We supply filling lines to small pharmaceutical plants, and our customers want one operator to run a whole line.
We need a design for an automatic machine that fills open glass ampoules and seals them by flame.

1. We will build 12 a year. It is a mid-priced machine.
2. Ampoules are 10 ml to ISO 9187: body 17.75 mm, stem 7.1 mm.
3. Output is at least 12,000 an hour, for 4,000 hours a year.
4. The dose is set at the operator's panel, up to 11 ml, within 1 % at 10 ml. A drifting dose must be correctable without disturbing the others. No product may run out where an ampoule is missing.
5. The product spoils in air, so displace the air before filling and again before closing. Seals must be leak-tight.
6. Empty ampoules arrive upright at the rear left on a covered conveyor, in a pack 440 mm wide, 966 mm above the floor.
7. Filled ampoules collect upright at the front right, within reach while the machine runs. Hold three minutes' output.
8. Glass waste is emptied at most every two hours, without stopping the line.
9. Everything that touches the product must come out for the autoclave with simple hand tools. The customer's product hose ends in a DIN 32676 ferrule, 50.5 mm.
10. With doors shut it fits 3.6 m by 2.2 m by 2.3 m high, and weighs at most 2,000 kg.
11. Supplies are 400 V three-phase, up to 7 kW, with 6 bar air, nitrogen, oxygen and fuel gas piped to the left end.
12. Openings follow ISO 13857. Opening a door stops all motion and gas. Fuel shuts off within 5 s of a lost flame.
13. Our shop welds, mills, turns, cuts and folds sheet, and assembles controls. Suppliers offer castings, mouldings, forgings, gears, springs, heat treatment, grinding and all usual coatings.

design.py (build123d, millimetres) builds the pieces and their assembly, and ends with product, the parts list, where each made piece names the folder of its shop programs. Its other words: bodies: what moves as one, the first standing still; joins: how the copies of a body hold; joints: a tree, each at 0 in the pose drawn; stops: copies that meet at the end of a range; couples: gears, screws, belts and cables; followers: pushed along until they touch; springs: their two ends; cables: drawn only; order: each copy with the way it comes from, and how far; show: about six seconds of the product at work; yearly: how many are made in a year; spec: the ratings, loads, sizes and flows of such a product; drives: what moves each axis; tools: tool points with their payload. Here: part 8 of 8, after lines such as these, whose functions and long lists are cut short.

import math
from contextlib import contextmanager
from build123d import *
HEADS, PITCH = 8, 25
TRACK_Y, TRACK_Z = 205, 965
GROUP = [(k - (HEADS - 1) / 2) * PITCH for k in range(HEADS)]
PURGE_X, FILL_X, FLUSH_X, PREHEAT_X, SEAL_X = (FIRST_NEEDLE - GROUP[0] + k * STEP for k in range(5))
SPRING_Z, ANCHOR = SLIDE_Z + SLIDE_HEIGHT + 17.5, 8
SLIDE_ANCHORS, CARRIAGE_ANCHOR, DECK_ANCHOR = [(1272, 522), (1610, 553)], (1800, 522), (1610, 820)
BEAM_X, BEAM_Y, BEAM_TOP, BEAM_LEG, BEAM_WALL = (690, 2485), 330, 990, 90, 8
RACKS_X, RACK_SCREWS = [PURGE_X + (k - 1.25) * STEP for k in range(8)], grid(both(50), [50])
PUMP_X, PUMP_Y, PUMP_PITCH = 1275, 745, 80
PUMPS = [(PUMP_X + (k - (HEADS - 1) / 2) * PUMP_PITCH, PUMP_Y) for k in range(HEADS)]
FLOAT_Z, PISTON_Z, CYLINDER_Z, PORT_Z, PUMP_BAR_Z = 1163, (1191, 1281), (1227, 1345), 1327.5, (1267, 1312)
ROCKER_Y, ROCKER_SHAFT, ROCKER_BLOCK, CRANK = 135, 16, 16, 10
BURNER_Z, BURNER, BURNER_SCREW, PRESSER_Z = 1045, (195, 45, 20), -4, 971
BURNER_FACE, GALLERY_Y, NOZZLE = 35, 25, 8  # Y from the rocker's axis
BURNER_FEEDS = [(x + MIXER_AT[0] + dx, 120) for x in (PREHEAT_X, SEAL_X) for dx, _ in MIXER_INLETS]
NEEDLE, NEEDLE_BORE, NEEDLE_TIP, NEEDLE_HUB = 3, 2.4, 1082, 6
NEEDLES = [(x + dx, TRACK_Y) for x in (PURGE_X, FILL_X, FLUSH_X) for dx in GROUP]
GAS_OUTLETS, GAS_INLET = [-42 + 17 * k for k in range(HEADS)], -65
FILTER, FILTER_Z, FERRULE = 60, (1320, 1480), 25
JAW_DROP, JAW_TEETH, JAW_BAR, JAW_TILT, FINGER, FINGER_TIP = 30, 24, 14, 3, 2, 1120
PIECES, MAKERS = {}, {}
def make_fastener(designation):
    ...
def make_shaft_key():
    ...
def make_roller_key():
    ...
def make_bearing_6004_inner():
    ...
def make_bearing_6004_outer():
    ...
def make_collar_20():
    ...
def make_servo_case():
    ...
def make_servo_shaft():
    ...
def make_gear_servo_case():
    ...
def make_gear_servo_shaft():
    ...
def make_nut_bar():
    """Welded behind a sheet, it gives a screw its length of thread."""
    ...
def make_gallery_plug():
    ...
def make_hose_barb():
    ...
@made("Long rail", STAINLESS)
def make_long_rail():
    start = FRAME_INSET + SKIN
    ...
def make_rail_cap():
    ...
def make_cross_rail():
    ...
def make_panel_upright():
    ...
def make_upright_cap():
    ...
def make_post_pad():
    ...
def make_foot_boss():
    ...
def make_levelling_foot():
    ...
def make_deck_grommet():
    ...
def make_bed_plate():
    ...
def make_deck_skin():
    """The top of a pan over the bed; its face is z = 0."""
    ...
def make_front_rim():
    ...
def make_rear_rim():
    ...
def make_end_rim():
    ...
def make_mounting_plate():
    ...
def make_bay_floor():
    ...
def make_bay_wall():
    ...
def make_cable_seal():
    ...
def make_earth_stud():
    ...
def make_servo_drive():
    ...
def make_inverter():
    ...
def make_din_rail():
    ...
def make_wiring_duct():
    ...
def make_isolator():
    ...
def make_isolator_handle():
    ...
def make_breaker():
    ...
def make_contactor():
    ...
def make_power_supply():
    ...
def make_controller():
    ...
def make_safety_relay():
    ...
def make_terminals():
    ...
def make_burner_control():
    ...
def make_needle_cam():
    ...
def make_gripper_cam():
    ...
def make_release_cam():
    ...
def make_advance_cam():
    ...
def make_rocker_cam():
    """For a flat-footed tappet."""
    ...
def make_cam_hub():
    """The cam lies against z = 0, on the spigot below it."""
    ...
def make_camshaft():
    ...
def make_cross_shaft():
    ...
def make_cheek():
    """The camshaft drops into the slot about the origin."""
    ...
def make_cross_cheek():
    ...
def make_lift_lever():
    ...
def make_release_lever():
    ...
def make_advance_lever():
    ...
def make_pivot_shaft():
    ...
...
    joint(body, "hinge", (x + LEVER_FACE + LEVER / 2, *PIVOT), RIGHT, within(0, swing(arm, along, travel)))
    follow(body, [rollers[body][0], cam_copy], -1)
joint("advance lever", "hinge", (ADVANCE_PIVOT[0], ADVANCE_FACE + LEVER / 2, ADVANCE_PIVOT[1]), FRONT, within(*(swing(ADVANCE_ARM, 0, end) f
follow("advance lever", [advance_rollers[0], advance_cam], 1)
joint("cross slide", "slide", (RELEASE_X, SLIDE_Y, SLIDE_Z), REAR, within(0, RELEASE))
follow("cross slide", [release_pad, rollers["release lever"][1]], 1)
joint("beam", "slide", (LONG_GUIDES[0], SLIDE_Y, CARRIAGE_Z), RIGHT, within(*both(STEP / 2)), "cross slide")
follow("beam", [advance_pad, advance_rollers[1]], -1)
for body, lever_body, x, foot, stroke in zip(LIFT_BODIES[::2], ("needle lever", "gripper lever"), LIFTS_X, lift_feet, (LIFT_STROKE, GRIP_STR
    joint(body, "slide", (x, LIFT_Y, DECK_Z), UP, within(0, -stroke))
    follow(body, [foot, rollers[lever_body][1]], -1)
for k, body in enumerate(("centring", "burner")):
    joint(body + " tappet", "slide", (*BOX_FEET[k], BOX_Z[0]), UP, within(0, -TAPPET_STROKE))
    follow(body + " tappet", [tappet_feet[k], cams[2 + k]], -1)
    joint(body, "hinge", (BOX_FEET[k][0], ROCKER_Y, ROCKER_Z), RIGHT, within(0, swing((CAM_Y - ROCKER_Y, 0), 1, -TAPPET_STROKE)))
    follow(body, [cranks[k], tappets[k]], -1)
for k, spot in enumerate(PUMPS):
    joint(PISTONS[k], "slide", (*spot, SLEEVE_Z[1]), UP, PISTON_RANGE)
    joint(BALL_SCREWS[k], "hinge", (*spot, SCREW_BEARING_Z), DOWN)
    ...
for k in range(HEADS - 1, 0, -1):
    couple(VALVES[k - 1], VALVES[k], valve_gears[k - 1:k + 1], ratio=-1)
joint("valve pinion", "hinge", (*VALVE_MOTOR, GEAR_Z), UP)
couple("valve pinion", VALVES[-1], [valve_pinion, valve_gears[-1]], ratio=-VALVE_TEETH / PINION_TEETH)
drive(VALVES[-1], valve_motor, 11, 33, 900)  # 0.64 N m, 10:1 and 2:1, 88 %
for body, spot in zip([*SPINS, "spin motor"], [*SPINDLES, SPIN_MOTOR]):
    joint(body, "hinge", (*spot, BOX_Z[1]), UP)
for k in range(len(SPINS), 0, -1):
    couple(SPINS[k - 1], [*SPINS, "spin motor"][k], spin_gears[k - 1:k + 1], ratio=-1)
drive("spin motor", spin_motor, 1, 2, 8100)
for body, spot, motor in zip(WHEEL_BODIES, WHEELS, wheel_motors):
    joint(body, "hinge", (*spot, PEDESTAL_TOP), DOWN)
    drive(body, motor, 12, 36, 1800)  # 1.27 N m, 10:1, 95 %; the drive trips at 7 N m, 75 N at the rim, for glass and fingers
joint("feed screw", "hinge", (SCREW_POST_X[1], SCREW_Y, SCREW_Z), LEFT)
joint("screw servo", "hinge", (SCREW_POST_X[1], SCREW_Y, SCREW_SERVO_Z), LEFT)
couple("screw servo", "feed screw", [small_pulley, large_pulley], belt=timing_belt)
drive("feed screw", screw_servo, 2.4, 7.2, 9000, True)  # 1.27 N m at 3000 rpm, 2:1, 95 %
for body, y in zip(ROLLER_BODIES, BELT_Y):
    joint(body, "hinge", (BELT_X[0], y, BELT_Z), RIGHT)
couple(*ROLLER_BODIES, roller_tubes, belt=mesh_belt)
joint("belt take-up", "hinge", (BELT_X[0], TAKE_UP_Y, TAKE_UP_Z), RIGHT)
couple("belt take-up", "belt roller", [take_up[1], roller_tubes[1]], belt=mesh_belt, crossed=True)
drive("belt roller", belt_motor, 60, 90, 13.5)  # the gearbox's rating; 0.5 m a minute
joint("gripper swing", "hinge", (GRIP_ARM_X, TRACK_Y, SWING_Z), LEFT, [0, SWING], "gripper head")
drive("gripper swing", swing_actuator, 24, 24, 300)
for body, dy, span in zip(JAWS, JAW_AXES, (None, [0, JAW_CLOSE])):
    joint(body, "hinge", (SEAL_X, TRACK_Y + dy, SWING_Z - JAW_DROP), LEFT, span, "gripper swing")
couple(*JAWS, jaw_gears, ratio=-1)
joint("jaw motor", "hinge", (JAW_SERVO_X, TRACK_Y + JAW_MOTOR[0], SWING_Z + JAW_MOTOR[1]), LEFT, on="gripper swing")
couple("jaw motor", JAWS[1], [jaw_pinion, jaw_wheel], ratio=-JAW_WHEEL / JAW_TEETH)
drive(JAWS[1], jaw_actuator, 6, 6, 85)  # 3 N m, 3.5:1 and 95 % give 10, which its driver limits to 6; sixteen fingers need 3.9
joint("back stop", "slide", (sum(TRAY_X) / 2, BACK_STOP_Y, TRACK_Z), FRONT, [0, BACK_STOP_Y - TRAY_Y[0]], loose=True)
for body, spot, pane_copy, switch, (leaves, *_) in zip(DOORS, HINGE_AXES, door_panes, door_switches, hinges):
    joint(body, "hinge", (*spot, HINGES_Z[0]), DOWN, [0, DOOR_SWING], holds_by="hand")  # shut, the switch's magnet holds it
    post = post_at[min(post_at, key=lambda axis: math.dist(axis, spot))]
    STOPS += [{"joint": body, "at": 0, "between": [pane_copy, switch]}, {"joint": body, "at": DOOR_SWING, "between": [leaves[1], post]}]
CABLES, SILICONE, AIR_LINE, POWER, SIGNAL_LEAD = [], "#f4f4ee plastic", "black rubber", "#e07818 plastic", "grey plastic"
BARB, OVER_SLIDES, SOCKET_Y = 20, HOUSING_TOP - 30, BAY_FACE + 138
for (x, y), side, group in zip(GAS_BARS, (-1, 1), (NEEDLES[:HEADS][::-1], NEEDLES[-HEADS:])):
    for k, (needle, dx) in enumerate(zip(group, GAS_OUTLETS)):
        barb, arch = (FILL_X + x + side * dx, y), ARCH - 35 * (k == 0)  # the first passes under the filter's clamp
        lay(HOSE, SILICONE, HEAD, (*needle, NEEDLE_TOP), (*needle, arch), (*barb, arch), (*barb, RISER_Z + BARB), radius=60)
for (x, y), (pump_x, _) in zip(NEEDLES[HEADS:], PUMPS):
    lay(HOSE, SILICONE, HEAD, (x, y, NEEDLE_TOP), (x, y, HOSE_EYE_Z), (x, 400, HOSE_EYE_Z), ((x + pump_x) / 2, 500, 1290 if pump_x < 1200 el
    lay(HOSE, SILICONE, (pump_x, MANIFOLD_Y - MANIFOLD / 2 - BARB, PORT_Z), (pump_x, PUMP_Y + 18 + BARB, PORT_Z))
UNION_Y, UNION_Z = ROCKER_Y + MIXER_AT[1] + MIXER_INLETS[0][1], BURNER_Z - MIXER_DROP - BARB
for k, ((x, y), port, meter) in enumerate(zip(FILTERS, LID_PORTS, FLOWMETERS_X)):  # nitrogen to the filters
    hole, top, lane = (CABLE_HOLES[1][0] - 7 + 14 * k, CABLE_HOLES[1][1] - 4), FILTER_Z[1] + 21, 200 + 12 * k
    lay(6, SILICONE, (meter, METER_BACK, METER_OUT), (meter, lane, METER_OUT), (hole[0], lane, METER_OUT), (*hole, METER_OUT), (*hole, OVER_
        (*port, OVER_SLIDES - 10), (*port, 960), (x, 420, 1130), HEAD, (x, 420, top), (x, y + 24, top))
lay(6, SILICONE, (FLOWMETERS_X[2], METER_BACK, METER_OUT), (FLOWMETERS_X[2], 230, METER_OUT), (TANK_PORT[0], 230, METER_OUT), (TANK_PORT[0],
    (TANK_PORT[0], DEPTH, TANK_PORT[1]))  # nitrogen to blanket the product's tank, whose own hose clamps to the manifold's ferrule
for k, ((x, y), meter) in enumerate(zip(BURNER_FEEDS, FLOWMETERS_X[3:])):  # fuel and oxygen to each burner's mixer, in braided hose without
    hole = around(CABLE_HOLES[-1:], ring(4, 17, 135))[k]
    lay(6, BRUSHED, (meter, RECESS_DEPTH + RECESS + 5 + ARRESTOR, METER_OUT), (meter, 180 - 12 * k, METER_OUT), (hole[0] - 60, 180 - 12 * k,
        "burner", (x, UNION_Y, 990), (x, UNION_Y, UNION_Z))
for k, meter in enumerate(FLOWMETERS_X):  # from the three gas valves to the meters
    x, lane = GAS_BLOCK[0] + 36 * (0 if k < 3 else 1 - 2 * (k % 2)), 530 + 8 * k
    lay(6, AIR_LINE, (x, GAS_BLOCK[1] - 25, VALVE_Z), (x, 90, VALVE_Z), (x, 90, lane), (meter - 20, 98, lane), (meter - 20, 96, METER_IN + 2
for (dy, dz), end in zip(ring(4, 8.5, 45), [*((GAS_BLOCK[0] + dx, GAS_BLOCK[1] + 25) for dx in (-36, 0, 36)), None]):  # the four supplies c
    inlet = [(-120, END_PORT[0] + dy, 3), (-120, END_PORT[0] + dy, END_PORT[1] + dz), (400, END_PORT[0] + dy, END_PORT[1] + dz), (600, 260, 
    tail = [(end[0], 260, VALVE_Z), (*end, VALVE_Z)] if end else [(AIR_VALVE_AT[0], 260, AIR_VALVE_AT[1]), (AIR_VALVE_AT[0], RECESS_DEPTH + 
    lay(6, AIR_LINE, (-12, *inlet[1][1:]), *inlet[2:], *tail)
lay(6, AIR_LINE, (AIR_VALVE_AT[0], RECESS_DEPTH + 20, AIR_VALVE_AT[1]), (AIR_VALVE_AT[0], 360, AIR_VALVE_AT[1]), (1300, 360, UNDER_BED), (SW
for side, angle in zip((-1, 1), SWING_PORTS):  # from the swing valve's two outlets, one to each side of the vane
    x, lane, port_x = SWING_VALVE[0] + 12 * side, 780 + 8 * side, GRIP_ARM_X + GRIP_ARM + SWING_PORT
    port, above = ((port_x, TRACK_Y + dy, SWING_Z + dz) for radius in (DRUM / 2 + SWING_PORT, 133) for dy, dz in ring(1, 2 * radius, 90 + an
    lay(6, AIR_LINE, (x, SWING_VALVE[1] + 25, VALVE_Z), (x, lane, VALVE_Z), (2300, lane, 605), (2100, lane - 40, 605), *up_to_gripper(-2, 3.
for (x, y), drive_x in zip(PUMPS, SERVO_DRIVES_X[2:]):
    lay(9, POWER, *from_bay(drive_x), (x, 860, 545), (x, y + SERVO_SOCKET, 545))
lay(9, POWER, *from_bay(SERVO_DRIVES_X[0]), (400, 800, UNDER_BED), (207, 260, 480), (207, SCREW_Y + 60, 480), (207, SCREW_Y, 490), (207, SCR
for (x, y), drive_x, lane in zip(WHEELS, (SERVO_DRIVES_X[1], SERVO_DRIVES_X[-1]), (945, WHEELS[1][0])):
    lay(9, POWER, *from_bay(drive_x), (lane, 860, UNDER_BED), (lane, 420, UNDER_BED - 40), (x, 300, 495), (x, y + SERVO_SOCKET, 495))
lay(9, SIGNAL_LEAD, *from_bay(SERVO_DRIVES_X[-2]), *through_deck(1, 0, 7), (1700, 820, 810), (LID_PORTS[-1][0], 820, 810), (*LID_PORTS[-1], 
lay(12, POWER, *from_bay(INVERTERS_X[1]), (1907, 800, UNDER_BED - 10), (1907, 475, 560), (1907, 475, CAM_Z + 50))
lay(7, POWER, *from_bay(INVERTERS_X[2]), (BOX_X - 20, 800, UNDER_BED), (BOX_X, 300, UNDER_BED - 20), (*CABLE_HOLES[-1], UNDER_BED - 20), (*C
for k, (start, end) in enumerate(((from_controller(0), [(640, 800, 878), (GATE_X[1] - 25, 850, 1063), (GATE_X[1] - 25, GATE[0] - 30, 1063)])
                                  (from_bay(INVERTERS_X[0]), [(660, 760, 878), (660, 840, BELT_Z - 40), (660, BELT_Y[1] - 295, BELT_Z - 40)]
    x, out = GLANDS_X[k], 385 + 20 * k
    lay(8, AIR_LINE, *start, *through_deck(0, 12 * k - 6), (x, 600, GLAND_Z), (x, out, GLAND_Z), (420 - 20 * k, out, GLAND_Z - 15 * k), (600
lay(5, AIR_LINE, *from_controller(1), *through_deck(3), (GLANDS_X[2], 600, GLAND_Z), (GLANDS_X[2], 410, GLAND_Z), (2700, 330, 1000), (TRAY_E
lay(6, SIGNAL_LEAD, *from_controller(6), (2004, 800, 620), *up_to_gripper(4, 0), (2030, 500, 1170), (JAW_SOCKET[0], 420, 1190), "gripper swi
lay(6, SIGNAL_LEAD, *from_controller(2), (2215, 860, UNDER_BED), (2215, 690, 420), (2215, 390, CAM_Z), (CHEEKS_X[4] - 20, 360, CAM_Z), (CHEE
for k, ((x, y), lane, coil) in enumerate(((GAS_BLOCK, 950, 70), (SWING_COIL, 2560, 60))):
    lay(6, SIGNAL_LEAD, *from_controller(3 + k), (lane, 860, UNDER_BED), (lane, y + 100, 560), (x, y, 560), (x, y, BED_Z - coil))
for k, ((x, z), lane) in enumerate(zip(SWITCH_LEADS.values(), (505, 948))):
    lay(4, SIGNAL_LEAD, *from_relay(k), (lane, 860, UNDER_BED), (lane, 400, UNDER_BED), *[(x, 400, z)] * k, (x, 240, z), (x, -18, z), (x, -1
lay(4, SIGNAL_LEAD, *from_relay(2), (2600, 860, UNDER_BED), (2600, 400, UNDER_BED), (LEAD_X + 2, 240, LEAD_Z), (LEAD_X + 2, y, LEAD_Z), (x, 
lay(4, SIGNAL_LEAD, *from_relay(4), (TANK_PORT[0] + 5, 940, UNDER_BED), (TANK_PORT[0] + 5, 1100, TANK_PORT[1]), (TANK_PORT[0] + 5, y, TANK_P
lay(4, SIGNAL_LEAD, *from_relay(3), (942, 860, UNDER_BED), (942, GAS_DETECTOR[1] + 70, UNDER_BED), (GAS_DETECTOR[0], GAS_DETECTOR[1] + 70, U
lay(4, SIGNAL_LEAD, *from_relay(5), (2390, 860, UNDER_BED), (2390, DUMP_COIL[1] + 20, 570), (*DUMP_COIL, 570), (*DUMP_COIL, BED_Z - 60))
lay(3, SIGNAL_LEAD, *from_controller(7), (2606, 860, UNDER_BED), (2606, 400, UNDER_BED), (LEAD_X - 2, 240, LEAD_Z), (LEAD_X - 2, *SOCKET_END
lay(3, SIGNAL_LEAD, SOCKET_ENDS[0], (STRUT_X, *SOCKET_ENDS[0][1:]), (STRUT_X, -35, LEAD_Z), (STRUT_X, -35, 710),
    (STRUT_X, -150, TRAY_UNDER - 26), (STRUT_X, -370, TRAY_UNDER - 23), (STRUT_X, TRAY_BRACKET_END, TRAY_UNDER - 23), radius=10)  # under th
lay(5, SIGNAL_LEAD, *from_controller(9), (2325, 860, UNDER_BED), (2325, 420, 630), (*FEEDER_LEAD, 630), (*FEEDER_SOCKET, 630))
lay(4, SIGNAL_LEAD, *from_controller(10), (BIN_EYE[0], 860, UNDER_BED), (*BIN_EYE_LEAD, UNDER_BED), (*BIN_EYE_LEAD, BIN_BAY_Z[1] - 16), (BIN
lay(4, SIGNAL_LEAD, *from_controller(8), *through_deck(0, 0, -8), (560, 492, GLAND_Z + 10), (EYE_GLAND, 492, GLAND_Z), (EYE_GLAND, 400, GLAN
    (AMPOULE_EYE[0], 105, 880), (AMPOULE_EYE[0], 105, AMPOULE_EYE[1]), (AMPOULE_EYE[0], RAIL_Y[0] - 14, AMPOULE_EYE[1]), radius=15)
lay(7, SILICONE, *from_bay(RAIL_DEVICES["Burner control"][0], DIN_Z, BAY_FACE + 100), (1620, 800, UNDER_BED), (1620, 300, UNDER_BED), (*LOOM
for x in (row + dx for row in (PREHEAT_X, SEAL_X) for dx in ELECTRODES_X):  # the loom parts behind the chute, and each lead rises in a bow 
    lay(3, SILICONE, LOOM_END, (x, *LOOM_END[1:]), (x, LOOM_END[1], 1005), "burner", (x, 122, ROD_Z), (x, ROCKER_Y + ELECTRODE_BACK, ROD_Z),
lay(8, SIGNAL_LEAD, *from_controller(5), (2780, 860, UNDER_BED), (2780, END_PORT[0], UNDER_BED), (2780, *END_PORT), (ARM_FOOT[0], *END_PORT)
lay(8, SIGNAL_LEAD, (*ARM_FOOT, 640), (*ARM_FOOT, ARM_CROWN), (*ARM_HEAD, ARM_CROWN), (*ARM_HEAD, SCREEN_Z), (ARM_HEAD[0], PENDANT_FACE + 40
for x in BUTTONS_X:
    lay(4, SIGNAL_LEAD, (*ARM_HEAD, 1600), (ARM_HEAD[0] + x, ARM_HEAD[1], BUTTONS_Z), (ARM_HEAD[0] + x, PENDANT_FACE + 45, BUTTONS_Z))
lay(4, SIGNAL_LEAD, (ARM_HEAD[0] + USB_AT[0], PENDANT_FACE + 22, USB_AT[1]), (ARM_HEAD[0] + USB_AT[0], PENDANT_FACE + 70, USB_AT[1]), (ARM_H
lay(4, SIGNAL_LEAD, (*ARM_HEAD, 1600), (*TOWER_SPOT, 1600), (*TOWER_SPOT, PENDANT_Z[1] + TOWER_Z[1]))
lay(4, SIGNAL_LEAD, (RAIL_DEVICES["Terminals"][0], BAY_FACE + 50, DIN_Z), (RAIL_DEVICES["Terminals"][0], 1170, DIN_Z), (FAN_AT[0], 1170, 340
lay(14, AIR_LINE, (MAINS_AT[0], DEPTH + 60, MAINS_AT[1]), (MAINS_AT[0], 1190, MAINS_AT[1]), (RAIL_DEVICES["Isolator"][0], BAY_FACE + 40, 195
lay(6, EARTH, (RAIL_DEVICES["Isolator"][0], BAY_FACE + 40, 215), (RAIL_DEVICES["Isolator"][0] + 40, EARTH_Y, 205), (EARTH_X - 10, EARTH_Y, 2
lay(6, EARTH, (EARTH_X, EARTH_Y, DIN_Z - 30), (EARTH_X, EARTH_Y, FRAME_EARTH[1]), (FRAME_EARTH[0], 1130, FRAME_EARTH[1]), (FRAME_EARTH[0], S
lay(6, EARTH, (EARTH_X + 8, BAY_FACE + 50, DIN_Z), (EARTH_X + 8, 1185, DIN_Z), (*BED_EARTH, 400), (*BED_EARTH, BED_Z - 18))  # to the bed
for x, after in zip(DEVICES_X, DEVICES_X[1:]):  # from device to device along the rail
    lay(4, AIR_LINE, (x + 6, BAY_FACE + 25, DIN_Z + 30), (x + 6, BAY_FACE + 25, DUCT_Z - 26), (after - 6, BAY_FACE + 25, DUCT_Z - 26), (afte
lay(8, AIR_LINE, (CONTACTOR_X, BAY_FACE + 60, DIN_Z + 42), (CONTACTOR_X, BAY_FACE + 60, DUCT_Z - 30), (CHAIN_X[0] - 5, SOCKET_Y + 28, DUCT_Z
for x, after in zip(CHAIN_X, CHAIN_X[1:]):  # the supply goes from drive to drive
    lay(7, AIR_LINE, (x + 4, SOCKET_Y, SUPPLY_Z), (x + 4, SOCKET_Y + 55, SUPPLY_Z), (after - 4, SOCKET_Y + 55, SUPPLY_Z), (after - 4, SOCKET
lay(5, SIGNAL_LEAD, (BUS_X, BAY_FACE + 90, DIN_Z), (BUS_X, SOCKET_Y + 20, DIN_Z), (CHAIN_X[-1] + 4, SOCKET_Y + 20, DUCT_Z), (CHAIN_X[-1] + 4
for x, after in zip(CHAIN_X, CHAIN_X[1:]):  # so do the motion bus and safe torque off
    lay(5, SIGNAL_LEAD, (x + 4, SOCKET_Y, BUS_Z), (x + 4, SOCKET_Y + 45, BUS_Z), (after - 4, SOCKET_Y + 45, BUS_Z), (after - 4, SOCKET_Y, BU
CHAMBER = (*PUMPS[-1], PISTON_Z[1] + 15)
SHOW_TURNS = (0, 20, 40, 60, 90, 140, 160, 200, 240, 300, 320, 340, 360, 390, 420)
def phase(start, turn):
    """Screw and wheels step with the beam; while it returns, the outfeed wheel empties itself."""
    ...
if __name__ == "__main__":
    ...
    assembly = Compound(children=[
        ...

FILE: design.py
        *copies("Cross rail", make_cross_rail()),  # Cross rail
        *copies("Rail cap", make_rail_cap()),  # Rail cap
        *copies("Foot boss", make_foot_boss()),  # Foot boss
        *copies("Panel upright", make_panel_upright()),  # Panel upright
        *copies("Upright cap", make_upright_cap()),  # Upright cap
        *copies("Post pad", make_post_pad()),  # Post pad
        *copies("Socket lug", make_socket_lug()),  # Socket lug
        *copies("Arm socket", make_arm_socket()),  # Arm socket
        *copies("Gas recess", make_gas_recess()),  # Gas recess
        *copies("Nut bar", make_nut_bar()),  # Nut bar
        *copies("Cheek", make_cheek()),  # Cheek
        *copies("Cross cheek", make_cross_cheek()),  # Cross cheek
        *copies("Bay floor", make_bay_floor()),  # Bay floor
        *copies("Bay wall", make_bay_wall()),  # Bay wall
        *copies("Bin shelf", make_bin_shelf()),  # Bin shelf
        *copies("Bin roof", make_bin_roof()),  # Bin roof
        *copies("Photo eye", make_photo_eye()),  # Photo eye
        *copies("Button screw M5x12", make_fastener("ISO7380 M5x12")),  # Button screw M5x12
        *copies("Hose grommet", make_hose_grommet()),  # Hose grommet
        *copies("Stop magnet", make_stop_magnet()),  # Stop magnet
        *copies("Earth stud", make_earth_stud()),  # Earth stud
        *copies("Levelling foot", make_levelling_foot()),  # Levelling foot
        *copies("Thin nut M20", make_fastener("ISO4035 M20")),  # Thin nut M20
        *copies("Mounting plate", make_mounting_plate()),  # Mounting plate
        *copies("Cable seal", make_cable_seal()),  # Cable seal
        *copies("Button screw M4x8", make_fastener("ISO7380 M4x8")),  # Button screw M4x8
        *copies("Servo drive", make_servo_drive()),  # Servo drive
        *copies("Inverter", make_inverter()),  # Inverter
        *copies("DIN rail", make_din_rail()),  # DIN rail
        *copies("Wiring duct", make_wiring_duct()),  # Wiring duct
        *copies("Isolator", make_isolator()),  # Isolator
        *copies("Breaker", make_breaker()),  # Breaker
        *copies("Contactor", make_contactor()),  # Contactor
        *copies("Power supply", make_power_supply()),  # Power supply
        *copies("Safety relay", make_safety_relay()),  # Safety relay
        *copies("Controller", make_controller()),  # Controller
        *copies("Terminals", make_terminals()),  # Terminals
        *copies("Burner control", make_burner_control()),  # Burner control
        *copies("Flowmeter body", make_flowmeter_body()),  # Flowmeter body
        *copies("Flowmeter tube", make_flowmeter_tube()),  # Flowmeter tube
        *copies("Thin nut M10", make_fastener("ISO4035 M10")),  # Thin nut M10
        *copies("Valve tag", make_valve_tag()),  # Valve tag
        *copies("Air valve", make_air_valve()),  # Air valve
        *copies("Divider spacer", make_divider_spacer()),  # Divider spacer
        *copies("Recess divider", make_recess_divider()),  # Recess divider
        *copies("Cap screw M5x65", make_fastener("ISO4762 M5x65")),  # Cap screw M5x65
        *copies("Pivot stud", make_pivot_stud()),  # Pivot stud
        *copies("Advance lever", make_advance_lever()),  # Advance lever
        *copies("Lever bush", make_lever_bush()),  # Lever bush
        *copies("Collar 20", make_collar_20()),  # Collar 20
        *copies("Camshaft", make_camshaft()),  # Camshaft
        *copies("Shaft key", make_shaft_key()),  # Shaft key
        *copies("Mitre case", make_mitre_case()),  # Mitre case
        *copies("Mitre input", make_mitre_input()),  # Mitre input
        *copies("Mitre output", make_mitre_output()),  # Mitre output
        *copies("Flange bearing housing", make_flange_bearing_housing()),  # Flange bearing housing
        *copies("Flange bearing insert", make_flange_bearing_insert()),  # Flange bearing insert
        *copies("Cam hub", make_cam_hub()),  # Cam hub
        *copies("Needle cam", make_needle_cam()),  # Needle cam
        *copies("Cap screw M6x25", make_fastener("ISO4762 M6x25")),  # Cap screw M6x25
        *copies("Dowel 8x55", make_fastener("ISO2338 8x55")),  # Dowel 8x55
        *copies("Release cam", make_release_cam()),  # Release cam
        *copies("Rocker cam", make_rocker_cam()),  # Rocker cam
        *copies("Main gearmotor case", make_main_gearmotor_case()),  # Main gearmotor case
        *copies("Main gearmotor sleeve", make_main_gearmotor_sleeve()),  # Main gearmotor sleeve
        *copies("Gripper cam", make_gripper_cam()),  # Gripper cam
        *copies("Encoder case", make_encoder_case()),  # Encoder case
        *copies("Encoder hub", make_encoder_hub()),  # Encoder hub
        *copies("Cross shaft", make_cross_shaft()),  # Cross shaft
        *copies("Advance cam", make_advance_cam()),  # Advance cam
        *copies("Hex screw M14x30", make_fastener("ISO4017 M14x30")),  # Hex screw M14x30
        *copies("Cap screw M10x25", make_fastener("ISO4762 M10x25")),  # Cap screw M10x25
        *copies("Cam follower", make_cam_follower()),  # Cam follower
        *copies("Thin nut M12x1.5", make_fastener("ISO4035 M12x1.5")),  # Thin nut M12x1.5
        *copies("Lift lever", make_lift_lever()),  # Lift lever
        *copies("Release lever", make_release_lever()),  # Release lever
        *copies("Pivot shaft", make_pivot_shaft()),  # Pivot shaft
        *copies("Set screw M6x10", make_fastener("ISO4026 M6x10")),  # Set screw M6x10
        *copies("Flashback arrestor", make_flashback_arrestor()),  # Flashback arrestor
        *copies("Bed plate", make_bed_plate()),  # Bed plate
        *copies("Ball bushing", make_ball_bushing()),  # Ball bushing
        *copies("Cap screw M5x20", make_fastener("ISO4762 M5x20")),  # Cap screw M5x20
        *copies("Lift rod", make_lift_rod()),  # Lift rod
        *copies("Lift foot", make_lift_foot()),  # Lift foot
        *copies("Sunk screw M10x35", make_fastener("ISO10642 M10x35")),  # Sunk screw M10x35
        *copies("Servo bracket", make_servo_bracket()),  # Servo bracket
        *copies("Sunk screw M6x35", make_fastener("ISO10642 M6x35")),  # Sunk screw M6x35
        *copies("Valve block", make_valve_block()),  # Valve block
        *copies("Swing valve", make_swing_valve()),  # Swing valve
        *copies("Gas detector", make_gas_detector()),  # Gas detector
        *copies("Tip feeder", make_tip_feeder()),  # Tip feeder
        *copies("Gear servo case", make_gear_servo_case()),  # Gear servo case
        *copies("Gear servo shaft", make_gear_servo_shaft()),  # Gear servo shaft
        *copies("Wheel coupling", make_wheel_coupling()),  # Wheel coupling
        *copies("Deck skin", make_deck_skin()),  # Deck skin
        *copies("Front rim", make_front_rim()),  # Front rim
        *copies("Rear rim", make_rear_rim()),  # Rear rim
        *copies("End rim", make_end_rim()),  # End rim
        *copies("Deck grommet", make_deck_grommet()),  # Deck grommet
        *copies("Housing end", make_housing_end()),  # Housing end
        *copies("Housing front", make_housing_front()),  # Housing front
        *copies("Housing rear", make_housing_rear()),  # Housing rear
        *copies("Button screw M6x12", make_fastener("ISO7380 M6x12")),  # Button screw M6x12
        *copies("Gland", make_gland()),  # Gland
        *copies("Drip tray", make_drip_tray()),  # Drip tray
        *copies("Short drip tray", make_short_drip_tray()),  # Short drip tray
        *copies("Hand cover", make_hand_cover()),  # Hand cover
        *copies("Slide cover", make_slide_cover()),  # Slide cover
        *copies("Button screw M3x12", make_fastener("ISO7380 M3x12")),  # Button screw M3x12
        *copies("Cross guide rail", make_cross_guide_rail()),  # Cross guide rail
        *copies("Guide block", make_guide_block()),  # Guide block
        *copies("Cross slide", make_cross_slide()),  # Cross slide
        *copies("Release pad", make_release_pad()),  # Release pad
        *copies("Cap screw M5x35", make_fastener("ISO4762 M5x35")),  # Cap screw M5x35
        *copies("Long guide rail", make_long_guide_rail()),  # Long guide rail
        *copies("Short anchor", make_short_anchor()),  # Short anchor
        *copies("Tall anchor", make_tall_anchor()),  # Tall anchor
        *copies("Release spring", make_release_spring()),  # Release spring
        *copies("Advance spring", make_advance_spring()),  # Advance spring
        *copies("Carriage", make_carriage()),  # Carriage
        *copies("Advance pad", make_advance_pad()),  # Advance pad
        *copies("Beam arm", make_beam_arm()),  # Beam arm

        *copies("Cap screw M6x35", make_fastener("ISO4762 M6x35")),  # Cap screw M6x35
        *copies("Pump drive housing", make_pump_drive_housing()),  # Pump drive housing
        *copies("Button screw M5x25", make_fastener("ISO7380 M5x25")),  # Button screw M5x25
        *copies("Thrust bearing outer", make_thrust_bearing_outer()),  # Thrust bearing outer
        *copies("Thrust bearing inner", make_thrust_bearing_inner()),  # Thrust bearing inner
        *copies("Bearing retainer", make_bearing_retainer()),  # Bearing retainer
        *copies("Sunk screw M3x10", make_fastener("ISO10642 M3x10")),  # Sunk screw M3x10
        *copies("Ball screw", make_ball_screw()),  # Ball screw
        *copies("Ball nut", make_ball_nut()),  # Ball nut
        *copies("Servo case", make_servo_case()),  # Servo case
        *copies("Servo shaft", make_servo_shaft()),  # Servo shaft
        *copies("Servo coupling", make_servo_coupling()),  # Servo coupling
        *copies("Pump rod", make_pump_rod()),  # Pump rod
        *copies("Pump sleeve", make_pump_sleeve()),  # Pump sleeve
        *copies("Guide pin", make_guide_pin()),  # Guide pin
        *copies("Sleeve bush", make_sleeve_bush()),  # Sleeve bush
        *copies("Wiper", make_wiper()),  # Wiper
        *copies("Set screw M3x3", make_fastener("ISO4026 M3x3")),  # Set screw M3x3
        *copies("Pump column", make_pump_column()),  # Pump column
        *copies("Cap screw M10x40", make_fastener("ISO4762 M10x40")),  # Cap screw M10x40
        *copies("Housing lid", make_housing_lid()),  # Housing lid
        *copies("Lift column", make_lift_column()),  # Lift column
        *copies("Lift column cap", make_lift_column_cap()),  # Lift column cap
        *copies("Lid grommet", make_lid_grommet()),  # Lid grommet
        *copies("Neck bracket", make_neck_bracket()),  # Neck bracket
        *copies("Hatch", make_hatch()),  # Hatch
        *copies("Stud M10x60", make_fastener("ROD M10x60")),  # Stud M10x60
        *copies("Piston spacer", make_piston_spacer()),  # Piston spacer
        *copies("Floating coupling", make_floating_coupling()),  # Floating coupling
        *copies("Piston", make_piston()),  # Piston
        *copies("Pump bar", make_pump_bar()),  # Pump bar
        *copies("Pump cylinder", make_pump_cylinder()),  # Pump cylinder
        *copies("Hose barb", make_hose_barb()),  # Hose barb
        *copies("Stud M6x45", make_fastener("ROD M6x45")),  # Stud M6x45
        *copies("Pump keeper", make_pump_keeper()),  # Pump keeper
        *copies("Knurled nut M6", make_fastener("DIN466 M6")),  # Knurled nut M6
        *copies("Set screw M8x10", make_fastener("ISO4026 M8x10")),  # Set screw M8x10
        *copies("Manifold tube", make_manifold_tube()),  # Manifold tube
        *copies("Manifold ferrule", make_manifold_ferrule()),  # Manifold ferrule
        *copies("Manifold plug", make_manifold_plug()),  # Manifold plug
        *copies("Manifold lug", make_manifold_lug()),  # Manifold lug
        *copies("Pump valve", make_pump_valve()),  # Pump valve
        *copies("Universal joint", make_universal_joint()),  # Universal joint
        *copies("Hood plate", make_hood_plate()),  # Hood plate
        *copies("Spindle bearing", make_spindle_bearing()),  # Spindle bearing
        *copies("Sunk screw M3x30", make_fastener("ISO10642 M3x30")),  # Sunk screw M3x30
        *copies("Valve spindle", make_valve_spindle()),  # Valve spindle
        *copies("Valve gear", make_valve_gear()),  # Valve gear
        *copies("Spacer", make_spacer()),  # Spacer
        *copies("Valve motor plate", make_valve_motor_plate()),  # Valve motor plate
        *copies("Angle servo case", make_angle_servo_case()),  # Angle servo case
        *copies("Angle servo shaft", make_angle_servo_shaft()),  # Angle servo shaft
        *copies("Valve pinion", make_valve_pinion()),  # Valve pinion
        *copies("Sunk screw M5x60", make_fastener("ISO10642 M5x60")),  # Sunk screw M5x60
        *copies("Pump hood", make_pump_hood()),  # Pump hood
        *copies("Pump hood end", make_pump_hood_end()),  # Pump hood end
        *copies("Box foot", make_box_foot()),  # Box foot
        *copies("Tappet bush", make_tappet_bush()),  # Tappet bush
        *copies("Box floor", make_box_floor()),  # Box floor
        *copies("Box grommet", make_box_grommet()),  # Box grommet
        *copies("Box end", make_box_end()),  # Box end
        *copies("Cap screw M6x85", make_fastener("ISO4762 M6x85")),  # Cap screw M6x85
        *copies("Box top", make_box_top()),  # Box top
        *copies("Spindle bush", make_spindle_bush()),  # Spindle bush
        *copies("Spindle liner", make_spindle_liner()),  # Spindle liner
        *copies("Spin spindle", make_spin_spindle()),  # Spin spindle
        *copies("Spin tyre", make_spin_tyre()),  # Spin tyre
        *copies("Spin gear", make_spin_gear()),  # Spin gear
        *copies("Motor spacer", make_motor_spacer()),  # Motor spacer
        *copies("Spin motor case", make_spin_motor_case()),  # Spin motor case
        *copies("Spin motor shaft", make_spin_motor_shaft()),  # Spin motor shaft
        *copies("Cap screw M5x40", make_fastener("ISO4762 M5x40")),  # Cap screw M5x40
        *copies("Tappet foot", make_tappet_foot()),  # Tappet foot
        *copies("Tappet", make_tappet()),  # Tappet
        *copies("Box rear", make_box_rear()),  # Box rear
        *copies("Box front", make_box_front()),  # Box front
        *copies("Box cover", make_box_lid()),  # Box cover
        *copies("Sight plug", make_sight_plug()),  # Sight plug
        *copies("Centring shaft", make_centring_shaft()),  # Centring shaft
        *copies("Rocker block", make_rocker_block()),  # Rocker block
        *copies("Collar 16", make_collar_16()),  # Collar 16
        *copies("Centring arm", make_centring_arm()),  # Centring arm
        *copies("Clamp lever", make_clamp_lever()),  # Clamp lever
        *copies("Crank", make_crank()),  # Crank
        *copies("Dowel 4x26", make_fastener("ISO2338 4x26")),  # Dowel 4x26
        *copies("Crank weight", make_crank_weight()),  # Crank weight
        *copies("Burner shaft", make_burner_shaft()),  # Burner shaft
        *copies("Burner arm", make_burner_arm()),  # Burner arm
        *copies("Beam", make_beam()),  # Beam
        *copies("Pedestal", make_pedestal()),  # Pedestal
        *copies("Wheel shaft", make_wheel_shaft()),  # Wheel shaft
        *copies("Bearing 6004 outer", make_bearing_6004_outer()),  # Bearing 6004 outer
        *copies("Bearing 6004 inner", make_bearing_6004_inner()),  # Bearing 6004 inner
        *copies("Cover collar", make_cover_collar()),  # Cover collar
        *copies("Track", make_track()),  # Track
        *copies("Tail guide", make_tail_guide()),  # Tail guide
        *copies("Long guide", make_long_guide()),  # Long guide
        *copies("Short guide", make_short_guide()),  # Short guide
        *copies("Ampoule eye", make_ampoule_eye()),  # Ampoule eye
        *copies("Tail bracket", make_tail_bracket()),  # Tail bracket
        *copies("Outfeed guide", make_outfeed_guide()),  # Outfeed guide
        *copies("Sunk screw M5x25", make_fastener("ISO10642 M5x25")),  # Sunk screw M5x25
        *copies("Rear guide", make_rear_guide()),  # Rear guide
        *copies("Belt side", make_belt_side()),  # Belt side
        *copies("Roller tube", make_roller_tube()),  # Roller tube
        *copies("Roller end", make_roller_end()),  # Roller end
        *copies("Driven roller end", make_driven_roller_end()),  # Driven roller end
        *copies("Belt bed", make_belt_bed()),  # Belt bed
        *copies("Mesh belt", make_mesh_belt()),  # Mesh belt
        *copies("Take-up spindle", make_take_up_spindle()),  # Take-up spindle
        *copies("Take-up roller", make_take_up_roller()),  # Take-up roller
        *copies("Roller key", make_roller_key()),  # Roller key
        *copies("Belt gearmotor case", make_belt_gearmotor_case()),  # Belt gearmotor case
        *copies("Belt gearmotor sleeve", make_belt_gearmotor_sleeve()),  # Belt gearmotor sleeve
        *copies("Cap screw M8x30", make_fastener("ISO4762 M8x30")),  # Cap screw M8x30
        *copies("Dead plate", make_dead_plate()),  # Dead plate
        *copies("Loading plate", make_loading_plate()),  # Loading plate
        *copies("Sunk screw M4x12", make_fastener("ISO10642 M4x12")),  # Sunk screw M4x12
        *copies("Belt guide", make_belt_guide()),  # Belt guide
        *copies("Belt plough", make_belt_plough()),  # Belt plough
        *copies("Infeed guide", make_infeed_guide()),  # Infeed guide
        *copies("Gate rod", make_gate_rod()),  # Gate rod
        *copies("Gate flap", make_gate_flap()),  # Gate flap
        *copies("Screw post", make_screw_post()),  # Screw post
        *copies("Screw housing", make_screw_housing()),  # Screw housing
        *copies("Bearing 6002 outer", make_bearing_6002_outer()),  # Bearing 6002 outer
        *copies("Bearing 6002 inner", make_bearing_6002_inner()),  # Bearing 6002 inner
        *copies("Button screw M4x16", make_fastener("ISO7380 M4x16")),  # Button screw M4x16
        *copies("Feed screw", make_feed_screw()),  # Feed screw
        *copies("Screw driver", make_screw_driver()),  # Screw driver
        *copies("Screw spindle", make_screw_spindle()),  # Screw spindle
        *copies("Dowel 6x60", make_fastener("ISO2338 6x60")),  # Dowel 6x60
        *copies("Tail pin", make_tail_pin()),  # Tail pin
        *copies("Nut M5", make_fastener("ISO4032 M5")),  # Nut M5
        *copies("Small pulley", make_small_pulley()),  # Small pulley
        *copies("Large pulley", make_large_pulley()),  # Large pulley
        *copies("Timing belt", make_timing_belt()),  # Timing belt
        *copies("Belt cover", make_belt_cover()),  # Belt cover
        *copies("Thumb screw", make_thumb_screw()),  # Thumb screw
        *copies("Stud M6x90", make_fastener("ROD M6x90")),  # Stud M6x90
        *copies("Guide post", make_guide_post()),  # Guide post
        *copies("Neck guide", make_neck_guide()),  # Neck guide
        *copies("Top guide", make_top_guide()),  # Top guide
        *copies("Wheel hub", make_wheel_hub()),  # Wheel hub
        *copies("Star wheel", make_star_wheel()),  # Star wheel
        *copies("Star knob", make_star_knob()),  # Star knob
        *copies("Pickup rack", make_pickup_rack()),  # Pickup rack
        *copies("Rack", make_rack()),  # Rack
        *copies("Stripper", make_stripper()),  # Stripper
        *copies("Tray eye", make_tray_eye()),  # Tray eye
        *copies("Cover rod", make_cover_rod()),  # Cover rod
        *copies("Wheel cover", make_wheel_cover()),  # Wheel cover
        *copies("Presser bar", make_presser_bar()),  # Presser bar
        *copies("Presser spring", make_presser_spring()),  # Presser spring
        *copies("Presser", make_presser()),  # Presser
        *copies("Presser idler", make_presser_idler()),  # Presser idler
        *copies("Flame guide", make_flame_guide()),  # Flame guide
        *copies("Neck rest", make_neck_rest()),  # Neck rest
        *copies("Comb bar", make_comb_bar()),  # Comb bar
        *copies("Centring comb", make_centring_comb()),  # Centring comb
        *copies("Burner bar", make_burner_bar()),  # Burner bar
        *copies("Gallery plug", make_gallery_plug()),  # Gallery plug
        *copies("Burner nozzle", make_burner_nozzle()),  # Burner nozzle
        *copies("Gas mixer", make_gas_mixer()),  # Gas mixer
        *copies("Flame electrode", make_flame_electrode()),  # Flame electrode
        *copies("Waste pipe", make_waste_pipe()),  # Waste pipe
        *copies("Chute base", make_chute_base()),  # Chute base
        *copies("Lower shield", make_lower_shield()),  # Lower shield
        *copies("Shelf column", make_shelf_column()),  # Shelf column
        *copies("Button screw M10x60", make_fastener("ISO7380 M10x60")),  # Button screw M10x60
        *copies("Shelf", make_shelf()),  # Shelf
        *copies("Chute", make_chute()),  # Chute
        *copies("Tip gutter", make_tip_gutter()),  # Tip gutter
        *copies("Upper shield", make_upper_shield()),  # Upper shield
        *copies("Burner hood", make_burner_hood()),  # Burner hood
        *copies("Chimney", make_chimney()),  # Chimney
        *copies("Hopper", make_hopper()),  # Hopper
        *copies("Lift head", make_lift_head()),  # Lift head
        *copies("Shroud", make_shroud()),  # Shroud
        *copies("Needle carrier", make_needle_carrier()),  # Needle carrier
        *copies("Needle arm", make_needle_arm()),  # Needle arm
        *copies("Needle holder", make_needle_holder()),  # Needle holder
        *copies("Needle hub", make_needle_hub()),  # Needle hub
        *copies("Needle", make_needle()),  # Needle
        *copies("Hose plate", make_hose_plate()),  # Hose plate
        *copies("Gas bar", make_gas_bar()),  # Gas bar
        *copies("Riser", make_riser()),  # Riser
        *copies("Ferrule clamp", make_ferrule_clamp()),  # Ferrule clamp
        *copies("Gas filter", make_gas_filter()),  # Gas filter
        *copies("Filter elbow", make_filter_elbow()),  # Filter elbow
        *copies("Gripper arm", make_gripper_arm()),  # Gripper arm
        *copies("Swing actuator case", make_swing_actuator_case()),  # Swing actuator case
        *copies("Swing actuator shaft", make_swing_actuator_shaft()),  # Swing actuator shaft
        *copies("Gripper bar", make_gripper_bar()),  # Gripper bar
        *copies("Gripper cheek", make_gripper_cheek()),  # Gripper cheek
        *copies("Jaw bush", make_jaw_bush()),  # Jaw bush
        *copies("Motor cheek", make_motor_cheek()),  # Motor cheek
        *copies("Heat shield", make_heat_shield()),  # Heat shield
        *copies("Jaw bar", make_jaw_bar()),  # Jaw bar
        *copies("Jaw comb", make_jaw_comb()),  # Jaw comb
        *copies("Dowel 6x35", make_fastener("ISO2338 6x35")),  # Dowel 6x35
        *copies("Jaw gear", make_jaw_gear()),  # Jaw gear
        *copies("Jaw wheel", make_jaw_wheel()),  # Jaw wheel
        *copies("Jaw motor plate", make_jaw_motor_plate()),  # Jaw motor plate
        *copies("Jaw actuator case", make_jaw_actuator_case()),  # Jaw actuator case
        *copies("Jaw actuator shaft", make_jaw_actuator_shaft()),  # Jaw actuator shaft
        *copies("Panel rest", make_panel_rest()),  # Panel rest
        *copies("Left panel", make_left_panel()),  # Left panel
        *copies("Latch", make_latch()),  # Latch
        *copies("Latch tongue", make_latch_tongue()),  # Latch tongue
        *copies("Centre panel", make_centre_panel()),  # Centre panel
        *copies("Nameplate", make_nameplate()),  # Nameplate
        *copies("Right panel", make_right_panel()),  # Right panel
        *copies("Infeed rear panel", make_infeed_rear_panel()),  # Infeed rear panel
        *copies("Bay panel", make_bay_panel()),  # Bay panel
        *copies("Fan", make_fan()),  # Fan
        *copies("Outfeed rear panel", make_outfeed_rear_panel()),  # Outfeed rear panel
        *copies("Panel gland", make_panel_gland()),  # Panel gland
        *copies("Isolator handle", make_isolator_handle()),  # Isolator handle
        *copies("End panel", make_end_panel()),  # End panel
        *copies("Bin panel", make_bin_panel()),  # Bin panel
        *copies("Bin floor", make_bin_floor()),  # Bin floor
        *copies("Bin", make_bin()),  # Bin
        *copies("Tray tie", make_tray_tie()),  # Tray tie
        *copies("Tray bracket", make_tray_bracket()),  # Tray bracket
        *copies("Tray socket", make_tray_socket()),  # Tray socket
        *copies("Full switch", make_full_switch()),  # Full switch
        *copies("Post foot", make_post_foot()),  # Post foot
        *copies("Post leg", make_post_leg()),  # Post leg
        *copies("Door post", make_door_post()),  # Door post
        *copies("Arm post", make_arm_post()),  # Arm post
        *copies("Tray pane", make_tray_pane()),  # Tray pane
        *copies("Tray", make_tray()),  # Tray
        *copies("Back stop", make_back_stop()),  # Back stop
        *copies("Side pane", make_side_pane()),  # Side pane
        *copies("Infeed pane", make_infeed_pane()),  # Infeed pane
        *copies("Seal pane", make_seal_pane()),  # Seal pane
        *copies("Outfeed pane", make_outfeed_pane()),  # Outfeed pane
        *copies("Narrow switch", make_narrow_switch()),  # Narrow switch
        *copies("Hinge post leaf", make_hinge_post_leaf()),  # Hinge post leaf
        *copies("Hinge door leaf", make_hinge_door_leaf()),  # Hinge door leaf
        *copies("Infeed door", make_infeed_door()),  # Infeed door
        *copies("Narrow key", make_narrow_key()),  # Narrow key
        *copies("Wide switch", make_wide_switch()),  # Wide switch
        *copies("Main door", make_main_door()),  # Main door
        *copies("Wide key", make_wide_key()),  # Wide key
        *copies("Post switch", make_post_switch()),  # Post switch
        *copies("Tray door", make_tray_door()),  # Tray door
        *copies("Pump door", make_pump_door()),  # Pump door
        *copies("Post plate", make_post_plate()),  # Post plate
        *copies("Front top rail", make_front_top_rail()),  # Front top rail
        *copies("Rear top rail", make_rear_top_rail()),  # Rear top rail
        *copies("Door catch", make_door_catch()),  # Door catch
        *copies("Side top rail", make_side_top_rail()),  # Side top rail
        *copies("Corner bracket", make_corner_bracket()),  # Corner bracket
        *copies("Pendant arm", make_pendant_arm()),  # Pendant arm
        *copies("Pendant flange", make_pendant_flange()),  # Pendant flange
        *copies("Arm ring", make_arm_ring()),  # Arm ring
        *copies("Arm stay", make_arm_stay()),  # Arm stay
        *copies("Buffer ring", make_buffer_ring()),  # Buffer ring
        *copies("Pendant shell", make_pendant_shell()),  # Pendant shell
        *copies("Pendant strip", make_pendant_strip()),  # Pendant strip
        *copies("Pendant floor", make_pendant_floor()),  # Pendant floor
        *copies("Pendant roof", make_pendant_roof()),  # Pendant roof
        *copies("Tower foot", make_tower_foot()),  # Tower foot
        *copies("Tower pole", make_tower_pole()),  # Tower pole
        *copies("Green tier", make_green_tier()),  # Green tier
        *copies("Amber tier", make_amber_tier()),  # Amber tier
        *copies("Red tier", make_red_tier()),  # Red tier
        *copies("Pendant front", make_pendant_front()),  # Pendant front
        *copies("Touch panel case", make_touch_panel_case()),  # Touch panel case
        *copies("Touch panel glass", make_touch_panel_glass()),  # Touch panel glass
        *copies("Selector", make_selector()),  # Selector
        *copies("Start button", make_start_button()),  # Start button
        *copies("Stop button", make_stop_button()),  # Stop button
        *copies("Emergency stop", make_emergency_stop()),  # Emergency stop
        *copies("USB socket", make_usb_socket()),  # USB socket
    ])

product = {
    "name": "Eight-head ampoule filling and sealing machine",
    "yearly": 12,

    "pieces": PIECES,
    "bodies": BODIES,
    "joins": JOINS,  # bearing seats (k6), dowels (m6) and keyways (P9) are tight by their tolerances, and drawn at their nominal size
    "joints": JOINTS,
    "stops": STOPS,
    "couples": COUPLES,
    "followers": FOLLOWERS,
    "springs": [
        {"copy": release_spring, "from": ["cross slide", (*SLIDE_ANCHORS[1], SPRING_Z)], "to": ["frame", (*DECK_ANCHOR, SPRING_Z)]},
        {"copy": advance_spring, "from": ["cross slide", (*SLIDE_ANCHORS[0], SPRING_Z)], "to": ["beam", (*CARRIAGE_ANCHOR, SPRING_Z)]},
    ],
    "drives": DRIVES,
    "tools": [
        {"on": racks[3], "at": (RACKS_X[3], TRACK_Y, BEAM_TOP), "payload_kg": 1.5},
        {"on": needles[HEADS + 3], "at": (*NEEDLES[HEADS + 3], NEEDLE_TIP), "payload_kg": 0.1},
        {"on": jaw_combs[1], "at": (SEAL_X, TRACK_Y, FINGER_TIP), "payload_kg": 0.02},
    ],
    # 400 V three-phase, 16 A: gland, isolator, breaker 1, two contactors in series, then from drive to drive.
    #   The earth, 6 mm2, goes to the terminals, and from there to a stud on the frame and one on the bed; each motor's cable and the pendant's have an earth core.
    #   Inverter 1 (2.3 A): belt motor 0.37 kW, by the left glands. Inverter 2 (2.3 A, brake relay): main motor 0.75 kW and its brake. Inverter 3: spin motor 0.14 kW.
    #   Servo drives 1 to 12 (230 V, phase to neutral, 2.8 A, 8.4 A peak): feed screw, transfer wheel, pistons 1 to 8, valves, outfeed wheel.
    #   One hybrid cable to each servo carries power, encoder and brake. Every encoder is absolute and multi-turn, so no axis needs homing.
    # 24 V, 10 A: breaker 2, power supply, then controller, safety relay, burner control, brakes, jaw servo, solenoid valves, tip feeder, fan, touch panel and signal tower.
    #   Controller inputs: camshaft encoder, ampoule eye, tray eye, full switch; selector, start and stop by the cable in the pendant's arm.
    #   The ampoule eye sees every pocket pass before the filling station: a pump whose pocket is empty stays still.
    #   Controller outputs: nitrogen valve; the swing's 5/2 valve, which fills one side of the vane and vents the other; the jaw servo; the tip feeder; signal tower; the call for flame, to the burner control.
    #   The eye over the bin gives amber as the heap nears it, and then stops the infeed. A key on the touch panel rests the feeder for 30 s, while the bin is emptied.
    #   Burner control, by one loom: on each burner bar one electrode that sparks and one that senses; both return by the hoses' braid. With the doors shut it sparks, and opens the double valves for fuel and oxygen.
    #   Each row lights at its left nozzle, and the small ports carry the flame along; if the electrode in its right flame finds none within 3 s, or loses it, the valves shut.
    #   Safety relay: emergency stop and the switches of all four doors, in two channels, and the gas detector.
    #   It drops both contactors, safe torque off, the jaw servo, the burner control with its valves, and the dump valve, which vents the swing.
    #   The controller's outputs for the nitrogen valve and the tip feeder get their 24 V through it, so it drops these too.
    "cables": CABLES,
    "order": ORDER,
    "show": [phase(start, turn) for start, turn in zip(SHOW_TURNS, SHOW_TURNS[1:])],
    "spec": {
        "size": [3246, 1967, 2006],
        "grams": 1700000,
        "volts": 400,
        "watts": 7000,
        "hot": {name: degrees for piece, degrees in (("Burner nozzle", 200), ("Burner bar", 130), ("Burner arm", 60), ("Burner hood", 120), ("Flame electrode", 200)) for name in BODIES["burner"] + BODIES["frame"] if name.startswith(piece)},
        "flows": [
            {"of": "water", "bar": 0.5, "in": (PUMPS[-1][0], PUMP_Y + 18 + BARB - 2, PORT_Z), "out": CHAMBER, "open": {VALVES[-1]: 0}, "shut": {VALVES[-1]: 180}, "bore": 2.4},
            {"of": "water", "bar": 2, "in": CHAMBER, "out": (PUMPS[-1][0], PUMP_Y - 18 - BARB + 2, PORT_Z), "open": {VALVES[-1]: 180}, "shut": {VALVES[-1]: 0}, "bore": 2.4},
            {"of": "nitrogen", "bar": 1, "in": (*FILTERS[1], FILTER_Z[0] - 2), "out": (FILL_X + GAS_BARS[1][0] + GAS_OUTLETS[-1], GAS_BARS[1][1], RISER_Z + BARB - 2), "bore": 2.4},
            *({"of": gas, "bar": 0.5, "in": (x, UNION_Y, UNION_Z + 2), "out": (SEAL_X + GROUP[-1], ROCKER_Y + BURNER_FACE + NOZZLE - 2, BURNER_Z + BURNER[2] / 2), "bore": 0.9}
              for gas, (x, _) in zip(("gas", "oxygen"), BURNER_FEEDS[2:])),
        ],
    },
}
